**Kick-off: left-handed hairdressing shears, 7 inch**

Left-handed hairdressers have few good pairs to choose from, and many make do with right-handed ones. Salon suppliers have asked us for a long-bladed pair for left-handers who cut all day. Thumb strain is their main complaint about what they use now.

**Targets**
- Volume: 3,000 a year.
- Trade size 7 inch: 178 mm from tip to back of the finger rings, within 5 mm. At least 70 mm of cutting edge.
- At most 75 g, and at most 10 mm thick anywhere when closed, to slide into a belt pouch.
- Finger and thumb openings must pass a finger 15 mm across.
- The little finger needs something to lie on. It must take 20 N at its end and come off without tools, as some cutters dislike it.
- A full squeeze of 60 N by the thumb, on hair bunched 40 mm from the pivot, must leave no lasting bend.
- The user sets the stiffness by hand, without tools, and it must not drift in use.
- Closing must be quiet. Closed, even under a hard squeeze, no cutting edge may be exposed.
- Opens to at least 120 degrees for wiping.
- Cuts wet tissue cleanly from heel to tip, and goes six months between sharpenings.
- Lives with wet hair, salon disinfectant and a daily drop of oil.
- Factory cost: 90 euros at most.

**Who makes it**

A small scissor workshop, strong in grinding and polishing. Its lathe has no driven tools, and it has no wheel for grinding hollows. Use steels that it already stocks; its stainless range stops short of the high-carbon knife grades. Skilled grinding hours are the scarcest thing it has, so spend them on the cutting edges.

**Design reasoning**

## What the squeeze does

The thumb sits about 64 mm behind the pivot. A 60 N squeeze on hair 40 mm out gives 60 × 64 / 40 = 96 N at the cut, and the pivot carries 60 + 96 = 156 N. These loads size the shanks and the pivot. The cut itself depends on smaller things: two edges that touch at one moving point, under light, steady pressure.

## Main choices

| Question | Options | Choice and reason |
|---|---|---|
| How to make a half | Cut whole from 5 mm plate; forge whole; plate blade welded to a cast handle | Welded. From 5 mm plate, some 17 g would be ground off each blade (1,080 mm² × 2 mm), in scarce grinding hours. Forging needs dies for two different halves, hard to carry at 3,000 a year within 90 euros. |
| Ring positions | Level; thumb ring nearer the pivot | Thumb ring 10 mm nearer, so the thumb need not reach back level with the ring finger. |
| Blade plate | 3 mm; 4 mm | 3 mm. The pair weighs 66 g; 4 mm adds about 6 g a blade after grinding and passes 75 g. |
| Setting the stiffness | Slotted screw; plain thumb nut; nut with clicks | Clicks. A slot needs a tool, and a plain nut has only friction to hold it. |
| Place of the click parts | On the blade; sunk into it | Sunk 1.5 mm. The pivot is then 8.9 mm thick; on the surface it would be 10.4 mm. |

## Blades that touch at one point

Both blades come from one blank, turned over for the thumb side. For the left hand, the finger half lies on top, with its ring on the far side when the tips point right. Each is 107 mm long, about 13.7 mm wide at the pivot and 2.7 mm at the tip, with 80 mm of edge.

The inner face does three jobs:
- From 16 to 8 mm behind the pivot it is flat. These rides bear on each other and keep the blades from tilting.
- From there to the tip it is bowed by 0.2 mm. Tension springs the bow partly flat, which presses the edges together.
- It is also hollow, 0.15 mm deep at the heel and 0.01 mm at the tip, so only a 0.5 mm land rubs. With no hollowing wheel, the hollow is ground in six narrow flat passes.

The convex outer face runs straight into a 44 degree edge, with no separate bevel to grind.

At the tip each edge lies 1.5 mm inside the other blade's spine, so a closed pair shows no edge.

## Shanks and rings

The thumb shank is thinnest about 38 mm behind the pivot: 2.6 mm wide and 5.1 mm high, with rounded edges. Stress there is 60 N × 25 mm / 5.2 mm³ ≈ 290 MPa. Annealed austenitic stainless yields at about 200 to 300 MPa, so it leaves no margin. 420 at 34 HRC yields above 700 MPa.

The rings are 5 mm thick, to spread the load on the fingers. They reach 2.5 mm past the plane between the blades, so a cove cuts each shank back to 0.5 mm behind that plane where the other half passes. The pair opens to 150 degrees.

The finger opening is 22.9 × 20.2 mm. The thumb opening is 20.6 × 17.4 mm inside a soft liner.

## A pivot that holds its setting

From below, the stack is screw head, acetal washer, thumb blade, finger blade, disc spring, click plate and dial.

Two flats key the screw to the finger blade. Without them, each swing of the thumb would drag the screw round and shift the dial. The flats stop 0.4 mm below the plane between the blades, so the thumb blade turns on 1.2 mm of full round journal: 156 N / (1.2 × 3.96 mm²) = 33 MPa, on hardened, oiled steel.

The dial has 16 detents on an M3.5 × 0.35 thread, which gives 0.022 mm a click. The coarse 0.6 pitch would give 0.038 mm, and the disc spring has only 0.25 mm of travel to divide up. The spring presses four bumps on the click plate into the detents. Turning past one takes about 36 N × 3 mm × tan(20° + 7°) ≈ 55 N mm, hence a knurled rim.

## Closing quietly

A rubber pad on the thumb ring meets the finger ring first. It stands 0.45 mm proud of a steel cup, whose rim is the hard stop. Even if the pad is squeezed level, the tips move on by only 0.45 × 91 / 65 = 0.63 mm, less than the 1.5 mm of cover. In the last 0.4 mm or so, where the tips are rounded, the cover is about 1.0 mm. This sets the cup's height of 2.4 mm: with one 0.5 mm lower, the tips would close 0.5 × 91 / 65 = 0.7 mm further, and a hard squeeze would bare up to 0.3 mm of edge at the rounded points. With the taller cup the tips stop earlier, but still crossed.

## The little finger's peg

The peg screws into the back of the finger ring by hand. Its weakest section is a 2 mm neck: 20 N × 13.8 mm / 0.785 mm³ ≈ 350 MPa, so it too is hardened. An O-ring round its collar adds friction against loosening.

## Pieces and processes

| Piece | Material | Process, and what it asks |
|---|---|---|
| Blades | 420, 55 HRC | Laser cut, holes made while soft, welded, hardened, ground. One flat blank for both. |
| Handles | 420, 34 HRC | Investment cast, tapped. Rounded edges; threads far from the weld. |
| Pivot screw | 420, 45 HRC | Turned, flats milled in a second set-up, hardened, journal ground. |
| Bearing washer | Acetal (POM) | Injection moulded. A flat in the rim for the gate. |
| Click plate | 304 | Stamped from 0.4 mm strip. Bumps only 0.1 mm high. |
| Dial | Brass C360 | Turned, knurled, tapped, spotted underneath, painted. |
| Finger rest | 420, 34 HRC | Turned complete, with a thread relief. |
| Bumper seat | 303 | Turned, with a drilled and grooved socket. |
| Bumper pad | NBR | Compression moulded. Resists oil. |
| Thumb insert | Silicone | Compression moulded. A split middle plate forms the groove. |

Bought: a disc spring, DIN 2093 series C, 8 × 4.2 × 0.2 mm, and a 3 × 0.7 mm O-ring.

## Order of assembly

1. Weld each handle to its blade in a jig. Harden the halves, temper the handle ends further, then grind and polish.
2. Lay the washer in the thumb blade's seat and pass the screw through.
3. Snap the pad into its cup and screw the cup into the thumb ring with a drop of adhesive.
4. Lower the finger half over the flats.
5. Add disc spring, click plate and dial, and set the dial five clicks past first touch.
6. Screw in the peg with its O-ring, and snap in the thumb insert.
7. Oil the pivot, set the tension and test on wet tissue.

## Check against the brief

- Left-handed: met, by the way the halves are stacked.
- Length: met, 177 mm. Edge: met, 80 mm.
- Mass: met, 66 g. Thickness: met, 8.9 mm at the pivot.
- Openings: met, 17.4 mm at the narrowest.
- Little finger: met, 350 MPa in the neck at 20 N, where 420 at 34 HRC yields above 700 MPa; unscrews by hand.
- 60 N squeeze: met. The thumb shank is worst at 290 MPa. The finger shank sees about 255 MPa, the blade at the pivot and the welds about 50 MPa or less.
- Stiffness set by hand: met. Freedom from drift: to be tested.
- Quiet closing: to be tested. Edges covered: met, closed and under a hard squeeze (0.63 mm of travel against 1.5 mm of cover near the tip, and about 1.0 mm at the rounded points).
- Opening: met, 150 degrees.
- Wet tissue, and six months between sharpenings: to be tested.
- Wet hair, disinfectant and oil: to be tested. The steels are stainless and the pad is NBR, but the dial relies on its paint, and chlorine attacks the washer's acetal.
- Volume: the processes suit 3,000 a year.
- Cost: not costed. The shared blank and the cast handles serve it, but parts, tooling and grinding hours must be added up against the 90 euros before release.

Trade-offs I accept:
- At 55 HRC the edges are softer than the 58 to 62 HRC of high-carbon grades, which the workshop does not stock.
- The closed blades stand about 0.4 mm apart in the middle when free (2 × 0.2 mm of bow). I estimate 0.24 mm under tension, with 21 N of clamp.
- The disc spring leaves about two tighter clicks between rigid blades. I expect about five, because the blades give.
- Nothing seals the pivot, so it depends on the daily oil. As the setting must not drift, the washer is moulded in acetal, which takes up far less water than nylon: a soaked nylon one would swell by some 2.5%, or 0.015 mm, and stiffen the action by two thirds of a click. Chlorine attacks acetal, so it must be tested in salon disinfectant before the mould is made.
- Each half needs two hardnesses, so the blade must be kept cool while its handle is tempered.
- The weld has no locating step. The jig sets the alignment, and the shanks are bent to correct it.

design.py (build123d, millimetres) builds the pieces and their assembly, and ends with product, the parts list, where each made piece names the folder of its shop programs. Its other words: bodies: what moves as one, the first standing still; joins: how the copies of a body hold; joints: a tree, each at 0 in the pose drawn; holds_by: the pair that keeps a setting, or hand, or load; flexible: thin and springy; stops: copies that meet at the end of a range; followers: pushed along until they touch; springs: their two ends; order: each copy with the way it comes from, and how far; show: about six seconds of the product at work; comes_out: pulls right out; yearly: how many are made in a year; spec: the ratings, loads, sizes and flows of such a product; tolerances: datums, sizes and fits that matter, by piece.

FILE: design.py
"""Left-handed hairdressing shears, 7 inch, with an offset handle and a click dial."""

from math import cos, radians, sin, tan

from build123d import *


# Each half is drawn outer face up: pivot at the origin, ride and tip on z = 0, edge and ring toward +y.

# Blades
BLADE_T = 3
WELD_X = -16  # butt weld to the handle, polished flush outside
HEEL_X, TIP_X = 10.4, 91
WELD_W, TIP_W, BELLY = 14.2, 3.5, 1.2  # across both spines with the blades in line, which swell by the belly
EDGE_SETBACK = 0.7
TIP_R, POINT_R = 1, 0.4  # the tip's corners at spine and edge
ROUNDING, SPINE_R = 0.8, 0.7  # on the handles, and on spine and tang
HEEL_T, TIP_T, CREST_SWELL = 2.95, 1.2, 0.45  # top of the convex face
PLUNGE_Y, PLUNGE_ROLL, PLUNGE_ANGLE = -2, 12, 60  # the wedge-shaped slope of the shoulder
ROLL_ANGLE, EDGE_STOCK = 48, 0.1  # the convex face runs out at this angle, which leaves an edge of 44 degrees this far inside the blank
RIDE_X, BOW, BOW_LEAN = -8, 0.2, 0.3  # the set before tensioning, more curved where the blade is thin
HOLLOW_SLOPE, EDGE_LAND = 0.025, 0.5  # the hollow's depth over its half width, and the land along the edge

# Handles; ovals are given by their half axes
RING_T, RING_WALL = 5, 2.3
TAPER_X = (-22, -45)  # the outer face falls from the blade's level to the ring's
RELIEF = 0.5  # the inner face stands back behind the ride
COVE_R, COVE_AT, COVE_ANGLE = 4, (-25.2, 3.6), -30
CORNER_R, TANG_CORNER_R = 1.2, 3
FINGER_AT, FINGER_TILT, FINGER_BORE = (-72.3, 12.6), -17, (11.8, 10.1)
REST_WALL = 2.8  # swelled, to tap one full diameter for the rest
REST_FLAT = 0.2  # a flat on the ring seats the rest
FINGER_BLENDS = (42, 330)  # where the shank leaves the ring, in degrees round the oval
FINGER_HUMP = [(-55.6, 12.2), (-49, 9.9), (-45.4, 10.6), (-41.8, 12.4)]
FINGER_BACK = [(-38.3, 9), (-34.9, 7.3), (-30.5, 6.6), (-24, 6.8)]
FINGER_THROAT = [(-53, 7.5), (-44, 6.5), (-36, 4.4), (-29.5, 1.3), (-20.8, -7.1)]
THUMB_AT, THUMB_TILT, THUMB_BORE = (-62.5, 14.8), -27, (11.1, 9.5)
THUMB_BLENDS = (60, 232)
THUMB_BACK = [(-46.2, 14.2), (-41.6, 11.4), (-35.4, 9.6), (-29.2, 8.3), (-22, 7.4)]
THUMB_THROAT = [(-53.4, 5.4), (-48.9, 7.7), (-44.2, 8.4), (-38.1, 7.6), (-33.5, 5.9), (-29.4, 3.4), (-26.6, 0.9), (-19.5, -7.1)]
BOSS_ANGLE, BOSS_REACH, BOSS_W = -102, 13.8, 5

# Pivot
BORE_D, BORE_LAND = 4, 1.6
JOURNAL_D, JOURNAL_TOP = 3.96, 1.2  # it ends inside the finger blade, so that the dial can draw the screw up
SEAT_D, SEAT_ANGLE, HEAD_D = 6.8, 140, 6.6
WASHER_BORE, WASHER_T = 4.2, 0.6  # thickness along the axis
GATE_FLAT = 0.55  # a flat this deep in the washer's rim keeps the gate's stub clear of the seat
PIVOT_THREAD, PIVOT_PITCH, PIVOT_RUN_OUT = 3.5, 0.35, 2.05  # M3.5 x 0.35 down to this height
FLATS, KEY_R = 3, 0.7  # two flats key the screw in finger blade and click plate
FLATS_Z = -0.4  # they end inside the thumb blade, so that their ledges stay clear of the finger blade
BLADE_PLAY, PLATE_PLAY = 0.05, 0.1  # of their holes on the screw
SCREW_TOP, SCREW_DOME, SCREW_CHAMFER = 5.9, 0.2, 0.3
RECESS_D, RECESS_Z = 9, 1.5
GUIDE_D, GUIDE_H = 8.2, 0.15  # a step on the recess's floor centres the disc spring, with the clearance of DIN 2093
SPRING_D, SPRING_BORE, SPRING_T, SPRING_H = 8, 4.2, 0.2, 0.45  # disc spring to DIN 2093 series C, at its free height
PRELOAD = 0.11  # five clicks past first touch, shared by disc spring and blades
PLATE_D, PLATE_T = 8.6, 0.4
BUMPS, BUMP_D, BUMP_H, DETENT_RADIUS = 4, 0.5, 0.1, 3
DETENTS, DETENT_D, DETENT_ANGLE = 16, 1.05, 140
DIAL_D, DIAL_RIM_H, DIAL_H, DIAL_EDGE = 8.6, 2.6, 3, 0.3
DIAL_LEAD_IN = 0.4  # countersink, which starts the thread
BEAD_D, BEAD_H = 5, 0.2

# Finger rest, bumper and insert
STEM_THREAD, STEM_PITCH = 2.5, 0.35  # M2.5 x 0.35
STEM_NECK_D, STEM_NECK_L, STEM_L = 2, 0.9, 2.7  # screwed home, it ends inside the ring's wall
COLLAR_D, COLLAR_L, ORING_CORD = 3, 0.55, 0.7  # the rest's collar seats on the ring, inside a 3 x 0.7 O-ring squeezed by a fifth
COLLAR_TOL = 0.03  # plus or minus on the collar's length, which alone sets the O-ring's room
REST_L, REST_DOME, REST_END_D = 14.5, 0.7, 6
REST_ROOT_D, REST_WAIST_D, REST_WAIST_Z = 3.9, 2.9, 4.2
CUP_D, CUP_H, CUP_EDGE = 4.2, 2.4, 0.8  # its rim is the hard stop behind the pad, high enough to keep the rounded tips covered
SOCKET_D, SOCKET_DEPTH = 2.2, 1.4
GROOVE_D, GROOVE_W = 2.9, 0.5  # at the socket's floor
PAD_D, PAD_L, PAD_EDGE = 2.4, 1.85, 0.7
BARB_D, BARB_LEAD_IN = 2.8, 0.3  # the pad's foot, which springs out into the groove
SLEEVE_T, FLANGE_W, FLANGE_T, LIP_R = 0.8, 1.3, 0.5, 0.25

CLOSED_AT = 0.46  # degrees short of the blades in line, where the pad meets the finger ring; it follows from the cup's height
OPENING = 150 - CLOSED_AT  # degrees from closed, until the finger blade's spine meets the thumb shank
TIGHTER = 2  # clicks left in the disc spring between rigid blades; as they spring, there are five

SEAT_SLOPE = tan(radians(90 - SEAT_ANGLE / 2))
DETENT_SLOPE = tan(radians(90 - DETENT_ANGLE / 2))
PLATE_Z = RECESS_Z + SPRING_H - PRELOAD
DIAL_Z = PLATE_Z + PLATE_T
THREAD_TOP = SCREW_TOP - SCREW_DOME - SCREW_CHAMFER
CLICK = 360 / DETENTS
DIAL_OFF = round((SCREW_TOP - DIAL_Z) / PIVOT_PITCH * 360)  # degrees, until it is clear of the screw
GATE_X = HEAD_D / 2 - GATE_FLAT
PAD_Z = CUP_H - SOCKET_DEPTH
TOUCH_X = TIP_X - POINT_R


def grown(oval, by):
    return oval[0] + by, oval[1] + by


def radial(centre, angle, reach):
    """A plane across a ring's radius, facing outward."""
    way = Vector(cos(radians(angle)), sin(radians(angle)))
    return Plane(Vector(centre) + way * reach, x_dir=(0, 0, 1), z_dir=way)


REST_SEAT = radial(FINGER_AT, 180 + FINGER_TILT, FINGER_BORE[0] + RING_WALL - REST_FLAT)
BOSS_SEAT = radial(THUMB_AT, BOSS_ANGLE, BOSS_REACH)
BOSS_WALL = BOSS_REACH - THUMB_BORE[1]
SHOULDER = Plane.YZ.offset(HEEL_X)
PLUNGE = Pos(HEEL_X, PLUNGE_Y, BLADE_T) * Rot(-PLUNGE_ROLL, 0, 0)


def stations(start, end, count=6):
    return [start + (end - start) * k / (count - 1) for k in range(count)]


def swelling(x, start, end, swell):
    """Height at x of a parabola between two points."""
    t = (x - start[0]) / (end[0] - start[0])
    return start[1] + (end[1] - start[1]) * t + 4 * swell * t * (1 - t)


def side_y(x, side):
    """Where the blank's edge (1) or spine (-1) lies at x."""
    return side * swelling(x, (WELD_X, WELD_W / 2), (TIP_X, TIP_W / 2 - EDGE_SETBACK * (side > 0)), BELLY)


def crest_z(x):
    return swelling(x, (HEEL_X, HEEL_T), (TIP_X, TIP_T), CREST_SWELL)


def bow_z(x):
    """How far the inner face stands back from the line through ride and tip."""
    t = (x - RIDE_X) / (TOUCH_X - RIDE_X)
    return 4 * BOW * t * (1 - t) * (1 + BOW_LEAN * (2 * t - 1))


def hollow_y(x):
    """Half the hollow's width."""
    return side_y(x, 1) - EDGE_STOCK - EDGE_LAND


def hollow_z(x, y):
    return bow_z(x) + HOLLOW_SLOPE * (hollow_y(x) - y**2 / hollow_y(x))


def convex_corners(x):
    """What spans the convex face at x: it is level at the spine, and rolls on through the edge."""
    top, foot, edge = crest_z(x), bow_z(x) - 2 * EDGE_STOCK, side_y(x, 1) + EDGE_STOCK
    return (side_y(x, -1) - SPINE_R, top), (edge - (top - foot) / tan(radians(ROLL_ANGLE)), top), (edge, foot)


def blade_side(side):
    """The edge (1) or the spine (-1), from weld to tip."""
    return Edge.make_spline([Vector(x, side_y(x, side)) for x in stations(WELD_X, TIP_X, 3)])


def blade_outline(blunt=True):
    with BuildSketch() as outline:
        with BuildLine():
            edge, spine = blade_side(1), blade_side(-1)
            add([edge, spine])
            Line(edge @ 0, spine @ 0)
            Line(edge @ 1, spine @ 1)
        make_face()
        if blunt:
            fillet(outline.vertices().sort_by_distance(spine @ 1)[0], TIP_R)
            fillet(outline.vertices().sort_by_distance(edge @ 1)[0], POINT_R)
    return outline.sketch


def blade():
    """What both blades share."""
    with BuildPart() as tang:
        extrude(blade_outline(blunt=False), BLADE_T, dir=(0, 0, 1))
        fillet(tang.edges().group_by(Axis.Z)[-1].filter_by(GeomType.BSPLINE), SPINE_R)
        split(bisect_by=SHOULDER, keep=Keep.BOTTOM)
        split(bisect_by=Plane(PLUNGE * Rot(0, PLUNGE_ANGLE, 0)), keep=Keep.BOTTOM)
    with BuildPart() as part:
        extrude(blade_outline(blunt=False), BLADE_T, dir=(0, 0, 1))
        split(bisect_by=SHOULDER, keep=Keep.TOP)
        # Convex outer face, rounded spine and blunt tip
        for x in stations(HEEL_X - 1, TIP_X + 1):
            with BuildSketch(Plane.YZ.offset(x)):
                with BuildLine():
                    spine, _, edge = corners = convex_corners(x)
                    Bezier(*corners)
                    Polyline(edge, (WELD_W, edge[1]), (WELD_W, 2 * BLADE_T), (spine[0], 2 * BLADE_T), spine)
                make_face()
        loft(mode=Mode.SUBTRACT)
        fillet(part.faces().sort_by(Axis.Y)[0].edges().sort_by(SortBy.LENGTH)[-1], SPINE_R)
        with BuildSketch():
            add(blade_outline(blunt=False))
            add(blade_outline(), mode=Mode.SUBTRACT)
        extrude(amount=BLADE_T, both=True, mode=Mode.SUBTRACT)
        add(tang)
        # The bow, which the tension springs half flat to press the edges together, is ground in and not hammered
        with BuildSketch(Plane.XZ):
            with BuildLine():
                bow = Spline([(x, bow_z(x)) for x in stations(WELD_X - 1, TIP_X + 1, 12)])
                Polyline(bow @ 0, (0, -BLADE_T), bow @ 1)
            make_face()
        extrude(amount=WELD_W, both=True, mode=Mode.SUBTRACT)
        # Hollow from the ride to the tip, which leaves a land along edge and spine
        for x in stations(RIDE_X, TIP_X + 1):
            with BuildSketch(Plane.YZ.offset(x)):
                with BuildLine():
                    hollow = Spline([(y, hollow_z(x, y)) for y in stations(-2 * hollow_y(x), 2 * hollow_y(x), 3)])
                    Line(hollow @ 0, hollow @ 1)
                make_face()
        loft(mode=Mode.SUBTRACT)
    return part.part


def key_hole(d, play):
    """Length, width and corner radius of a hole that fits the screw's flats where it is d across."""
    return d + play, FLATS + play, KEY_R


def make_finger_blade():
    with BuildPart() as part:
        add(blade())
        with Locations((0, 0, BLADE_T)):
            Hole(RECESS_D / 2, BLADE_T - RECESS_Z - GUIDE_H)
            Hole(GUIDE_D / 2, BLADE_T - RECESS_Z)
        with BuildSketch():
            RectangleRounded(*key_hole(JOURNAL_D, BLADE_PLAY))
        extrude(amount=BLADE_T, mode=Mode.SUBTRACT)
    return part.part


def seat_z(d):
    """Height of the cupped seat at diameter d."""
    return BORE_LAND + (d - BORE_D) / 2 * SEAT_SLOPE


def make_thumb_blade():
    with BuildPart() as part:
        add(blade())
        with BuildSketch(Plane.XZ):
            Polygon((0, 0), (BORE_D / 2, 0), (BORE_D / 2, BORE_LAND), (SEAT_D / 2, seat_z(SEAT_D)), (SEAT_D / 2, BLADE_T), (0, BLADE_T), align=None)
        revolve(axis=Axis.Z, mode=Mode.SUBTRACT)
    return part.part


def ring_arc(centre, tilt, bore, blends):
    """The outside of a ring, from the back of its shank round to the throat."""
    oval = Edge.make_ellipse(*grown(bore, RING_WALL), start_angle=blends[0], end_angle=blends[1])
    return Pos(centre) * Rot(0, 0, tilt) * oval


def finger_outline():
    ring, edge, spine = ring_arc(FINGER_AT, FINGER_TILT, FINGER_BORE, FINGER_BLENDS), blade_side(1), blade_side(-1)
    with BuildSketch() as outline:
        with BuildLine():
            add(ring)
            Spline(ring @ 0, *FINGER_HUMP, tangents=(-(ring % 0), Vector(FINGER_HUMP[-1]) - FINGER_HUMP[-2]))
            Spline(FINGER_HUMP[-1], *FINGER_BACK, edge @ 0, tangents=((1, -1.1), edge % 0))
            Spline(ring @ 1, *FINGER_THROAT, tangents=(ring % 1, (1, -1)))
            Polyline(FINGER_THROAT[-1], spine @ 0, edge @ 0)
        make_face()
        fillet(outline.vertices().sort_by_distance(FINGER_HUMP[-1])[0], CORNER_R)
        fillet(outline.vertices().sort_by_distance(FINGER_THROAT[-1])[0], TANG_CORNER_R)
    return outline.sketch


def thumb_outline():
    ring, edge, spine = ring_arc(THUMB_AT, THUMB_TILT, THUMB_BORE, THUMB_BLENDS), blade_side(1), blade_side(-1)
    boss = [BOSS_SEAT.from_local_coords((0, side * BOSS_W / 2)) for side in (1, -1)]
    with BuildSketch() as outline:
        with BuildLine():
            add(ring)
            Spline(ring @ 0, *THUMB_BACK, edge @ 0, tangents=(-(ring % 0), edge % 0))
            Spline(ring @ 1, boss[0], tangents=(ring % 1, boss[0] - ring @ 1))
            Line(boss)
            Spline(boss[1], *THUMB_THROAT, tangents=((1, 0.4), (1, -1.1)))
            Polyline(THUMB_THROAT[-1], spine @ 0, edge @ 0)
        make_face()
        fillet([outline.vertices().sort_by_distance(corner)[0] for corner in boss], CORNER_R)
        fillet(outline.vertices().sort_by_distance(THUMB_THROAT[-1])[0], TANG_CORNER_R)
    return outline.sketch


def handle(outline, centre, tilt, bore):
    """A handle as it is cast."""
    with BuildPart() as part:
        with BuildSketch():
            add(outline)
            with Locations(centre):
                Ellipse(*bore, rotation=tilt, mode=Mode.SUBTRACT)
        extrude(amount=2 * BLADE_T, both=True)
        # Side view: as high as the blade at the weld, lower at the ring
        with BuildSketch(Plane.XZ):
            with BuildLine():
                taper = Spline((TAPER_X[0], BLADE_T), (TAPER_X[1], RING_T / 2), tangents=((-1, 0), (-1, 0)))
                Polyline(taper @ 1, (-TIP_X, RING_T / 2), (-TIP_X, -RING_T / 2), (0, -RING_T / 2), (0, BLADE_T), taper @ 0)
            make_face()
        extrude(amount=TIP_X, both=True, mode=Mode.INTERSECT)
        faces = part.faces().filter_by(lambda face: abs(face.normal_at().Z) > 0.9)
        sides = part.faces().filter_by(lambda face: abs(face.normal_at().Z) < 0.1 and face.center().X < WELD_X - 0.1)
        fillet([edge for edge in faces.edges() if edge in sides.edges()], ROUNDING)
        # Cove, where the other half passes
        with BuildSketch(Plane(Pos(COVE_AT) * Rot(0, 0, COVE_ANGLE) * Rot(90, 0, 0))):
            with Locations((-COVE_R, RELIEF)):
                RectangleRounded(8 * COVE_R, 4 * COVE_R, COVE_R, align=(Align.MIN, Align.MAX))
        extrude(amount=WELD_W, both=True, mode=Mode.SUBTRACT)
    return part.part


def finger_casting():
    shift = (REST_WALL + REST_FLAT - RING_WALL) / 2
    with BuildPart() as part:
        add(handle(finger_outline(), radial(FINGER_AT, FINGER_TILT, shift).origin, FINGER_TILT, (FINGER_BORE[0] - shift, FINGER_BORE[1])))
        split(bisect_by=REST_SEAT, keep=Keep.BOTTOM)
    return part.part


def thumb_casting():
    return handle(thumb_outline(), THUMB_AT, THUMB_TILT, THUMB_BORE)


def make_finger_handle():
    with BuildPart() as part:
        add(finger_casting())
        with Locations(REST_SEAT):
            Hole(STEM_THREAD / 2, 2 * REST_WALL)
    return part.part


def make_thumb_handle():
    with BuildPart() as part:
        add(thumb_casting())
        with Locations(BOSS_SEAT):
            Hole(STEM_THREAD / 2, 2 * BOSS_WALL)
    return part.part


def make_pivot_screw():
    with BuildPart() as part:
        # Coned head, journal, thread and domed end; z = 0 lies between the blades
        with BuildSketch(Plane.XZ):
            with BuildLine():
                cone = [(d / 2, -seat_z(d) - WASHER_T) for d in (HEAD_D, JOURNAL_D)]
                side = Polyline((0, SCREW_TOP), (0, -BLADE_T), (HEAD_D / 2, -BLADE_T), *cone, (JOURNAL_D / 2, JOURNAL_TOP),
                                (PIVOT_THREAD / 2, JOURNAL_TOP), (PIVOT_THREAD / 2, THREAD_TOP),
                                (PIVOT_THREAD / 2 - SCREW_CHAMFER, SCREW_TOP - SCREW_DOME))
                TangentArc(side @ 0, side @ 1, tangent=(1, 0))
            make_face()
        revolve(axis=Axis.Z)
        # Flats
        with BuildSketch(Plane.XY.offset(FLATS_Z)):
            Circle(HEAD_D)
            Rectangle(HEAD_D, FLATS, mode=Mode.SUBTRACT)
        extrude(amount=SCREW_TOP - FLATS_Z, mode=Mode.SUBTRACT)
    return part.part


def make_bearing_washer():
    with BuildPart() as part:
        with BuildSketch(Plane.XZ):
            seat = [(d / 2, seat_z(d)) for d in (WASHER_BORE, HEAD_D)]
            Polygon(*seat, *[(r, z + WASHER_T) for r, z in reversed(seat)], align=None)
        revolve(axis=Axis.Z)
        split(bisect_by=Plane.YZ.offset(GATE_X), keep=Keep.BOTTOM)
    return part.part


def make_disc_spring():
    """It stands on its outer rim."""
    with BuildPart() as part:
        with BuildSketch(Plane.XZ):
            bore, rim = SPRING_BORE / 2, SPRING_D / 2
            Polygon((rim, 0), (rim, SPRING_T), (bore, SPRING_H), (bore, SPRING_H - SPRING_T), align=None)
        revolve(axis=Axis.Z)
    return part.part


def make_click_plate():
    with BuildPart() as part:
        with BuildSketch():
            Circle(PLATE_D / 2)
            RectangleRounded(*key_hole(PIVOT_THREAD, PLATE_PLAY), mode=Mode.SUBTRACT)
        extrude(amount=PLATE_T)
        # Embossed bumps, which the disc spring presses into the dial's detents
        for z, mode in ((PLATE_T, Mode.ADD), (0, Mode.SUBTRACT)):
            with Locations((0, 0, z)), PolarLocations(DETENT_RADIUS, BUMPS):
                Cone(BUMP_D / 2 + BUMP_H, BUMP_D / 2, BUMP_H, align=(Align.CENTER, Align.CENTER, Align.MIN), mode=mode)
    return part.part


def make_dial():
    with BuildPart() as part:
        # Crowned face with a bead round the screw's end; the rim has a fine knurl
        with BuildSketch(Plane.XZ):
            with BuildLine():
                body = Polyline((BEAD_D / 2, DIAL_H), (BEAD_D / 2 - BEAD_H, DIAL_H + BEAD_H), (PIVOT_THREAD / 2, DIAL_H + BEAD_H),
                                (PIVOT_THREAD / 2, DIAL_LEAD_IN), (PIVOT_THREAD / 2 + DIAL_LEAD_IN, 0), (DIAL_D / 2, 0),
                                (DIAL_D / 2, DIAL_RIM_H - DIAL_EDGE), (DIAL_D / 2 - DIAL_EDGE, DIAL_RIM_H))
                TangentArc(body @ 0, body @ 1, tangent=(1, 0))
            make_face()
        revolve(axis=Axis.Z)
        with PolarLocations(DETENT_RADIUS, DETENTS):
            Cone(DETENT_D / 2, 0, DETENT_D / 2 * DETENT_SLOPE, align=(Align.CENTER, Align.CENTER, Align.MIN), mode=Mode.SUBTRACT)
    return part.part


def stem():
    """The threaded stem of the rest and of the bumper seat, below their shoulder at z = 0."""
    neck, thread = STEM_NECK_D / 2, STEM_THREAD / 2
    return [(0, -STEM_L), (neck, -STEM_L), (thread, thread - neck - STEM_L), (thread, -STEM_NECK_L), (neck, -STEM_NECK_L), (neck, 0)]


def make_finger_rest():
    with BuildPart() as part:
        with BuildSketch(Plane.XZ):
            with BuildLine():
                root = Polyline((0, REST_L), *stem(), (COLLAR_D / 2, 0), (COLLAR_D / 2, COLLAR_L), (REST_ROOT_D / 2, COLLAR_L))
                waist = TangentArc((REST_WAIST_D / 2, REST_WAIST_Z), root @ 1, tangent=(0, -1))
                flare = TangentArc(waist @ 0, (REST_END_D / 2, REST_L - REST_DOME), tangent=(0, 1))
                TangentArc(root @ 0, flare @ 1, tangent=(1, 0))
            make_face()
        revolve(axis=Axis.Z)
    return part.part


def make_rest_washer():
    with BuildPart() as part:
        Torus((COLLAR_D + ORING_CORD) / 2, ORING_CORD / 2)
    return part.part

def make_bumper_seat():
    with BuildPart() as part:
        with BuildSketch(Plane.XZ) as section:
            Polygon(*stem(), (CUP_D / 2, 0), (CUP_D / 2, CUP_H), (0, CUP_H), align=None)
            fillet(section.vertices().sort_by_distance((CUP_D / 2, CUP_H))[0], CUP_EDGE)
        revolve(axis=Axis.Z)
        with Locations((0, 0, CUP_H)):
            Hole(SOCKET_D / 2, SOCKET_DEPTH)
        with Locations((0, 0, PAD_Z)):
            Cylinder(GROOVE_D / 2, GROOVE_W, align=(Align.CENTER, Align.CENTER, Align.MIN), mode=Mode.SUBTRACT)
    return part.part


def make_bumper_pad():
    with BuildPart() as part:
        Cylinder(PAD_D / 2, PAD_L, align=(Align.CENTER, Align.CENTER, Align.MIN))
        fillet(part.edges().sort_by(Axis.Z)[-1], PAD_EDGE)
        Cylinder(BARB_D / 2, GROOVE_W, align=(Align.CENTER, Align.CENTER, Align.MIN))
        chamfer(part.edges().sort_by(Axis.Z)[0], BARB_LEAD_IN)
    return part.part

def make_thumb_insert():
    with BuildPart() as part:
        with BuildSketch():
            Ellipse(*grown(THUMB_BORE, FLANGE_W))
            Ellipse(*grown(THUMB_BORE, -SLEEVE_T), mode=Mode.SUBTRACT)
        extrude(amount=RING_T / 2 + FLANGE_T, both=True)
        lips = part.faces().filter_by(Plane.XY).edges().sort_by(SortBy.LENGTH)
        fillet(lips[:2], ROUNDING)
        fillet(part.faces().filter_by(Plane.XY).edges().sort_by(SortBy.LENGTH)[2:], LIP_R)
        # Groove for the ring
        with BuildPart(mode=Mode.SUBTRACT) as ring:
            with BuildSketch():
                Ellipse(*grown(THUMB_BORE, RING_WALL))
                Ellipse(*THUMB_BORE, mode=Mode.SUBTRACT)
            extrude(amount=RING_T / 2, both=True)
            fillet(ring.edges().filter_by(GeomType.ELLIPSE).sort_by(SortBy.LENGTH)[:2], ROUNDING)
    return part.part


def thread(male, d, pitch, start, end, plane=Plane.XY):
    return [{"male": male, "d": d, "pitch": pitch, "from": plane.origin + plane.z_dir * start, "to": plane.origin + plane.z_dir * end}]


def tapped(seat, wall):
    return thread(False, STEM_THREAD, STEM_PITCH, 0, -wall, seat)


BRIGHT = "polished stainless steel"
STEM = thread(True, STEM_THREAD, STEM_PITCH, -STEM_L, -STEM_NECK_L)
FINGER_HALF = Pos(0, 0, BLADE_T)
THUMB_HALF = FINGER_HALF * Rot(0, 0, CLOSED_AT) * Rot(180, 0, 0)
PIVOT = {"at": [0, 0, BLADE_T], "axis": [0, 0, 1]}
REST_WAY = list(REST_SEAT.z_dir)
BUMPER_WAY = list(Plane(THUMB_HALF * BOSS_SEAT.location).z_dir)

if __name__ == "__main__":
    assembly = Compound(children=[
        FINGER_HALF * make_finger_blade(),  # Finger blade-1
        FINGER_HALF * make_finger_handle(),  # Finger handle-1
        THUMB_HALF * make_thumb_blade(),  # Thumb blade-1
        THUMB_HALF * make_thumb_handle(),  # Thumb handle-1
        FINGER_HALF * make_pivot_screw(),  # Pivot screw-1
        THUMB_HALF * make_bearing_washer(),  # Bearing washer-1
        FINGER_HALF * Pos(0, 0, RECESS_Z) * make_disc_spring(),  # Disc spring-1
        FINGER_HALF * Pos(0, 0, PLATE_Z) * make_click_plate(),  # Click plate-1
        FINGER_HALF * Pos(0, 0, DIAL_Z) * make_dial(),  # Dial-1
        FINGER_HALF * REST_SEAT.location * make_finger_rest(),  # Finger rest-1
        FINGER_HALF * REST_SEAT.location * Pos(0, 0, COLLAR_L / 2) * make_rest_washer(),  # Rest washer-1
        THUMB_HALF * BOSS_SEAT.location * make_bumper_seat(),  # Bumper seat-1
        THUMB_HALF * BOSS_SEAT.location * Pos(0, 0, PAD_Z) * make_bumper_pad(),  # Bumper pad-1
        THUMB_HALF * Pos(THUMB_AT) * Rot(0, 0, THUMB_TILT) * make_thumb_insert(),  # Thumb insert-1
    ])

product = {
    "name": "Hairdressing shears, 7 inch",
    "yearly": 3000,
    "pieces": {
        "Finger blade": {"folder": "finger_blade", "material": "stainless steel 420", "finish": BRIGHT},
        "Thumb blade": {"folder": "thumb_blade", "material": "stainless steel 420", "finish": BRIGHT},
        "Finger handle": {"folder": "finger_handle", "material": "stainless steel 420", "finish": BRIGHT, "threads": tapped(REST_SEAT, REST_WALL)},
        "Thumb handle": {"folder": "thumb_handle", "material": "stainless steel 420", "finish": BRIGHT, "threads": tapped(BOSS_SEAT, BOSS_WALL)},
        "Pivot screw": {"folder": "pivot_screw", "material": "stainless steel 420", "finish": BRIGHT,
                        "threads": thread(True, PIVOT_THREAD, PIVOT_PITCH, PIVOT_RUN_OUT, THREAD_TOP)},
        "Bearing washer": {"folder": "bearing_washer", "material": "POM", "finish": "white plastic"},
        "Disc spring": {"bought": "disc spring DIN 2093 series C, 8 x 4.2 x 0.2, 36 N at 0.19", "material": "stainless spring steel 301", "finish": "stainless steel", "flexible": True},
        "Click plate": {"folder": "click_plate", "material": "stainless steel 304", "finish": "stainless steel"},
        "Dial": {"folder": "dial", "material": "brass C360", "finish": "#0a1128 paint", "threads": thread(False, PIVOT_THREAD, PIVOT_PITCH, DIAL_LEAD_IN, DIAL_H + BEAD_H)},
        "Finger rest": {"folder": "finger_rest", "material": "stainless steel 420", "finish": BRIGHT, "threads": STEM},
        "Rest washer": {"bought": "ORING 3x0.7"},
        "Bumper seat": {"folder": "bumper_seat", "material": "stainless steel 303", "finish": BRIGHT, "threads": STEM},
        "Bumper pad": {"folder": "bumper_pad", "material": "rubber NBR", "finish": "black rubber"},
        "Thumb insert": {"folder": "thumb_insert", "material": "silicone", "finish": "black rubber"},
    },
    "bodies": {
        # The bearing washer floats, and may turn with either half
        "finger half": ["Finger blade-1", "Finger handle-1", "Pivot screw-1", "Bearing washer-1", "Disc spring-1", "Finger rest-1", "Rest washer-1"],
        "thumb half": ["Thumb blade-1", "Thumb handle-1", "Bumper seat-1", "Bumper pad-1", "Thumb insert-1"],
        "plate": ["Click plate-1"],
        "dial": ["Dial-1"],
    },
    "joins": [
        ["Finger blade-1", "Finger handle-1", "weld"],  # TIG with filler wire, before hardening
        ["Thumb blade-1", "Thumb handle-1", "weld"],
        ["Bumper pad-1", "Bumper seat-1", "snap"],
        ["Bumper seat-1", "Thumb handle-1", "glue"],  # a drop of adhesive locks its thread against the knocks
        ["Thumb insert-1", "Thumb handle-1", "snap"],
    ],
    "joints": [
        # Washer, rides and edges all hold the opening by friction, and only the washer is named
        {"name": "open", "type": "hinge", "on": "finger half", "moves": "thumb half", **PIVOT, "range": [0, OPENING],
         "holds_by": ["Bearing washer-1", "Thumb blade-1"]},
        # At 0 the disc spring clamps the closed pivot with 21 N, and the edges press with 1.7 N at the tips and 3.5 N at the heel.
        # The gap between the blades then closes from 0.41 to 0.24, but they are drawn free, so the disc spring takes all the preload here
        {"name": "tension", "type": "screw", "on": "finger half", "moves": "dial", **PIVOT, "pitch": PIVOT_PITCH, "range": [-TIGHTER * CLICK, DIAL_OFF],
         "comes_out": True, "holds_by": ["Click plate-1", "Dial-1"]},
        {"name": "click", "type": "slide", "on": "finger half", "moves": "plate", **PIVOT, "range": [SPRING_T - SPRING_H + PRELOAD, PRELOAD]},
    ],
    "followers": [{"joint": "click", "between": ["Click plate-1", "Dial-1"], "toward": 1}],
    "stops": [
        {"joint": "open", "at": 0, "between": ["Bumper pad-1", "Finger handle-1"]},
        {"joint": "open", "at": OPENING, "between": ["Finger blade-1", "Thumb handle-1"]},
    ],
    "springs": [{"copy": "Disc spring-1", "from": ["finger half", [0, 0, BLADE_T + RECESS_Z]], "to": ["plate", [0, 0, BLADE_T + PLATE_Z]]}],
    "order": [
        {"group": "thumb half", "steps": [{"put": ["Thumb blade-1"]}, {"put": ["Thumb handle-1"], "from": [-1, 0, 0], "travel": 10}]},
        {"group": "finger half", "steps": [{"put": ["Finger blade-1"]}, {"put": ["Finger handle-1"], "from": [-1, 0, 0], "travel": 10}]},
        # Both halves are hardened, ground and polished before this step
        {"put": ["@thumb half"]},
        {"put": ["Bearing washer-1"], "from": [0, 0, -1], "travel": 10},
        {"put": ["Pivot screw-1"], "from": [0, 0, -1], "travel": 15},
        {"group": "bumper", "steps": [{"put": ["Bumper seat-1"]}, {"put": ["Bumper pad-1"], "from": BUMPER_WAY, "travel": 5}]},
        {"put": ["@bumper"], "from": BUMPER_WAY, "travel": 8},
        {"put": ["@finger half"], "from": [0, 0, 1], "travel": 15},
        {"put": ["Disc spring-1"], "from": [0, 0, 1], "travel": 10},
        {"put": ["Click plate-1"], "from": [0, 0, 1], "travel": 10},
        {"put": ["Dial-1"], "from": [0, 0, 1], "travel": 10},
        {"group": "rest", "steps": [{"put": ["Finger rest-1"]}, {"put": ["Rest washer-1"], "from": [-v for v in REST_WAY], "travel": 6}]},
        {"put": ["@rest"], "from": REST_WAY, "travel": 10},
        {"put": ["Thumb insert-1"], "from": [0, 0, 1], "travel": 12},
    ],
    "tolerances": {"Finger rest": {"datums": [[(STEM_THREAD + COLLAR_D) / 4, 0, 0]],
                                   "features": [{"at": [(COLLAR_D + ORING_CORD) / 2, 0, COLLAR_L], "place": COLLAR_TOL}]}},
    "spec": {"size": [191, None, None], "grams": 66, "loads": [{"joint": "open", "newtons": 60}]},  # the thumb's full force
    "show": [
        {"move": {"tension": -TIGHTER * CLICK}, "seconds": 0.8},
        {"move": {"open": 40}, "seconds": 0.8},
        {"move": {"open": 0}, "seconds": 0.5},
        {"move": {"open": 40}, "seconds": 0.6},
        {"move": {"open": 0}, "seconds": 0.5},
        {"move": {"open": 90}, "seconds": 1.2},
        {"move": {"open": 0}, "seconds": 1.2},
    ],
}
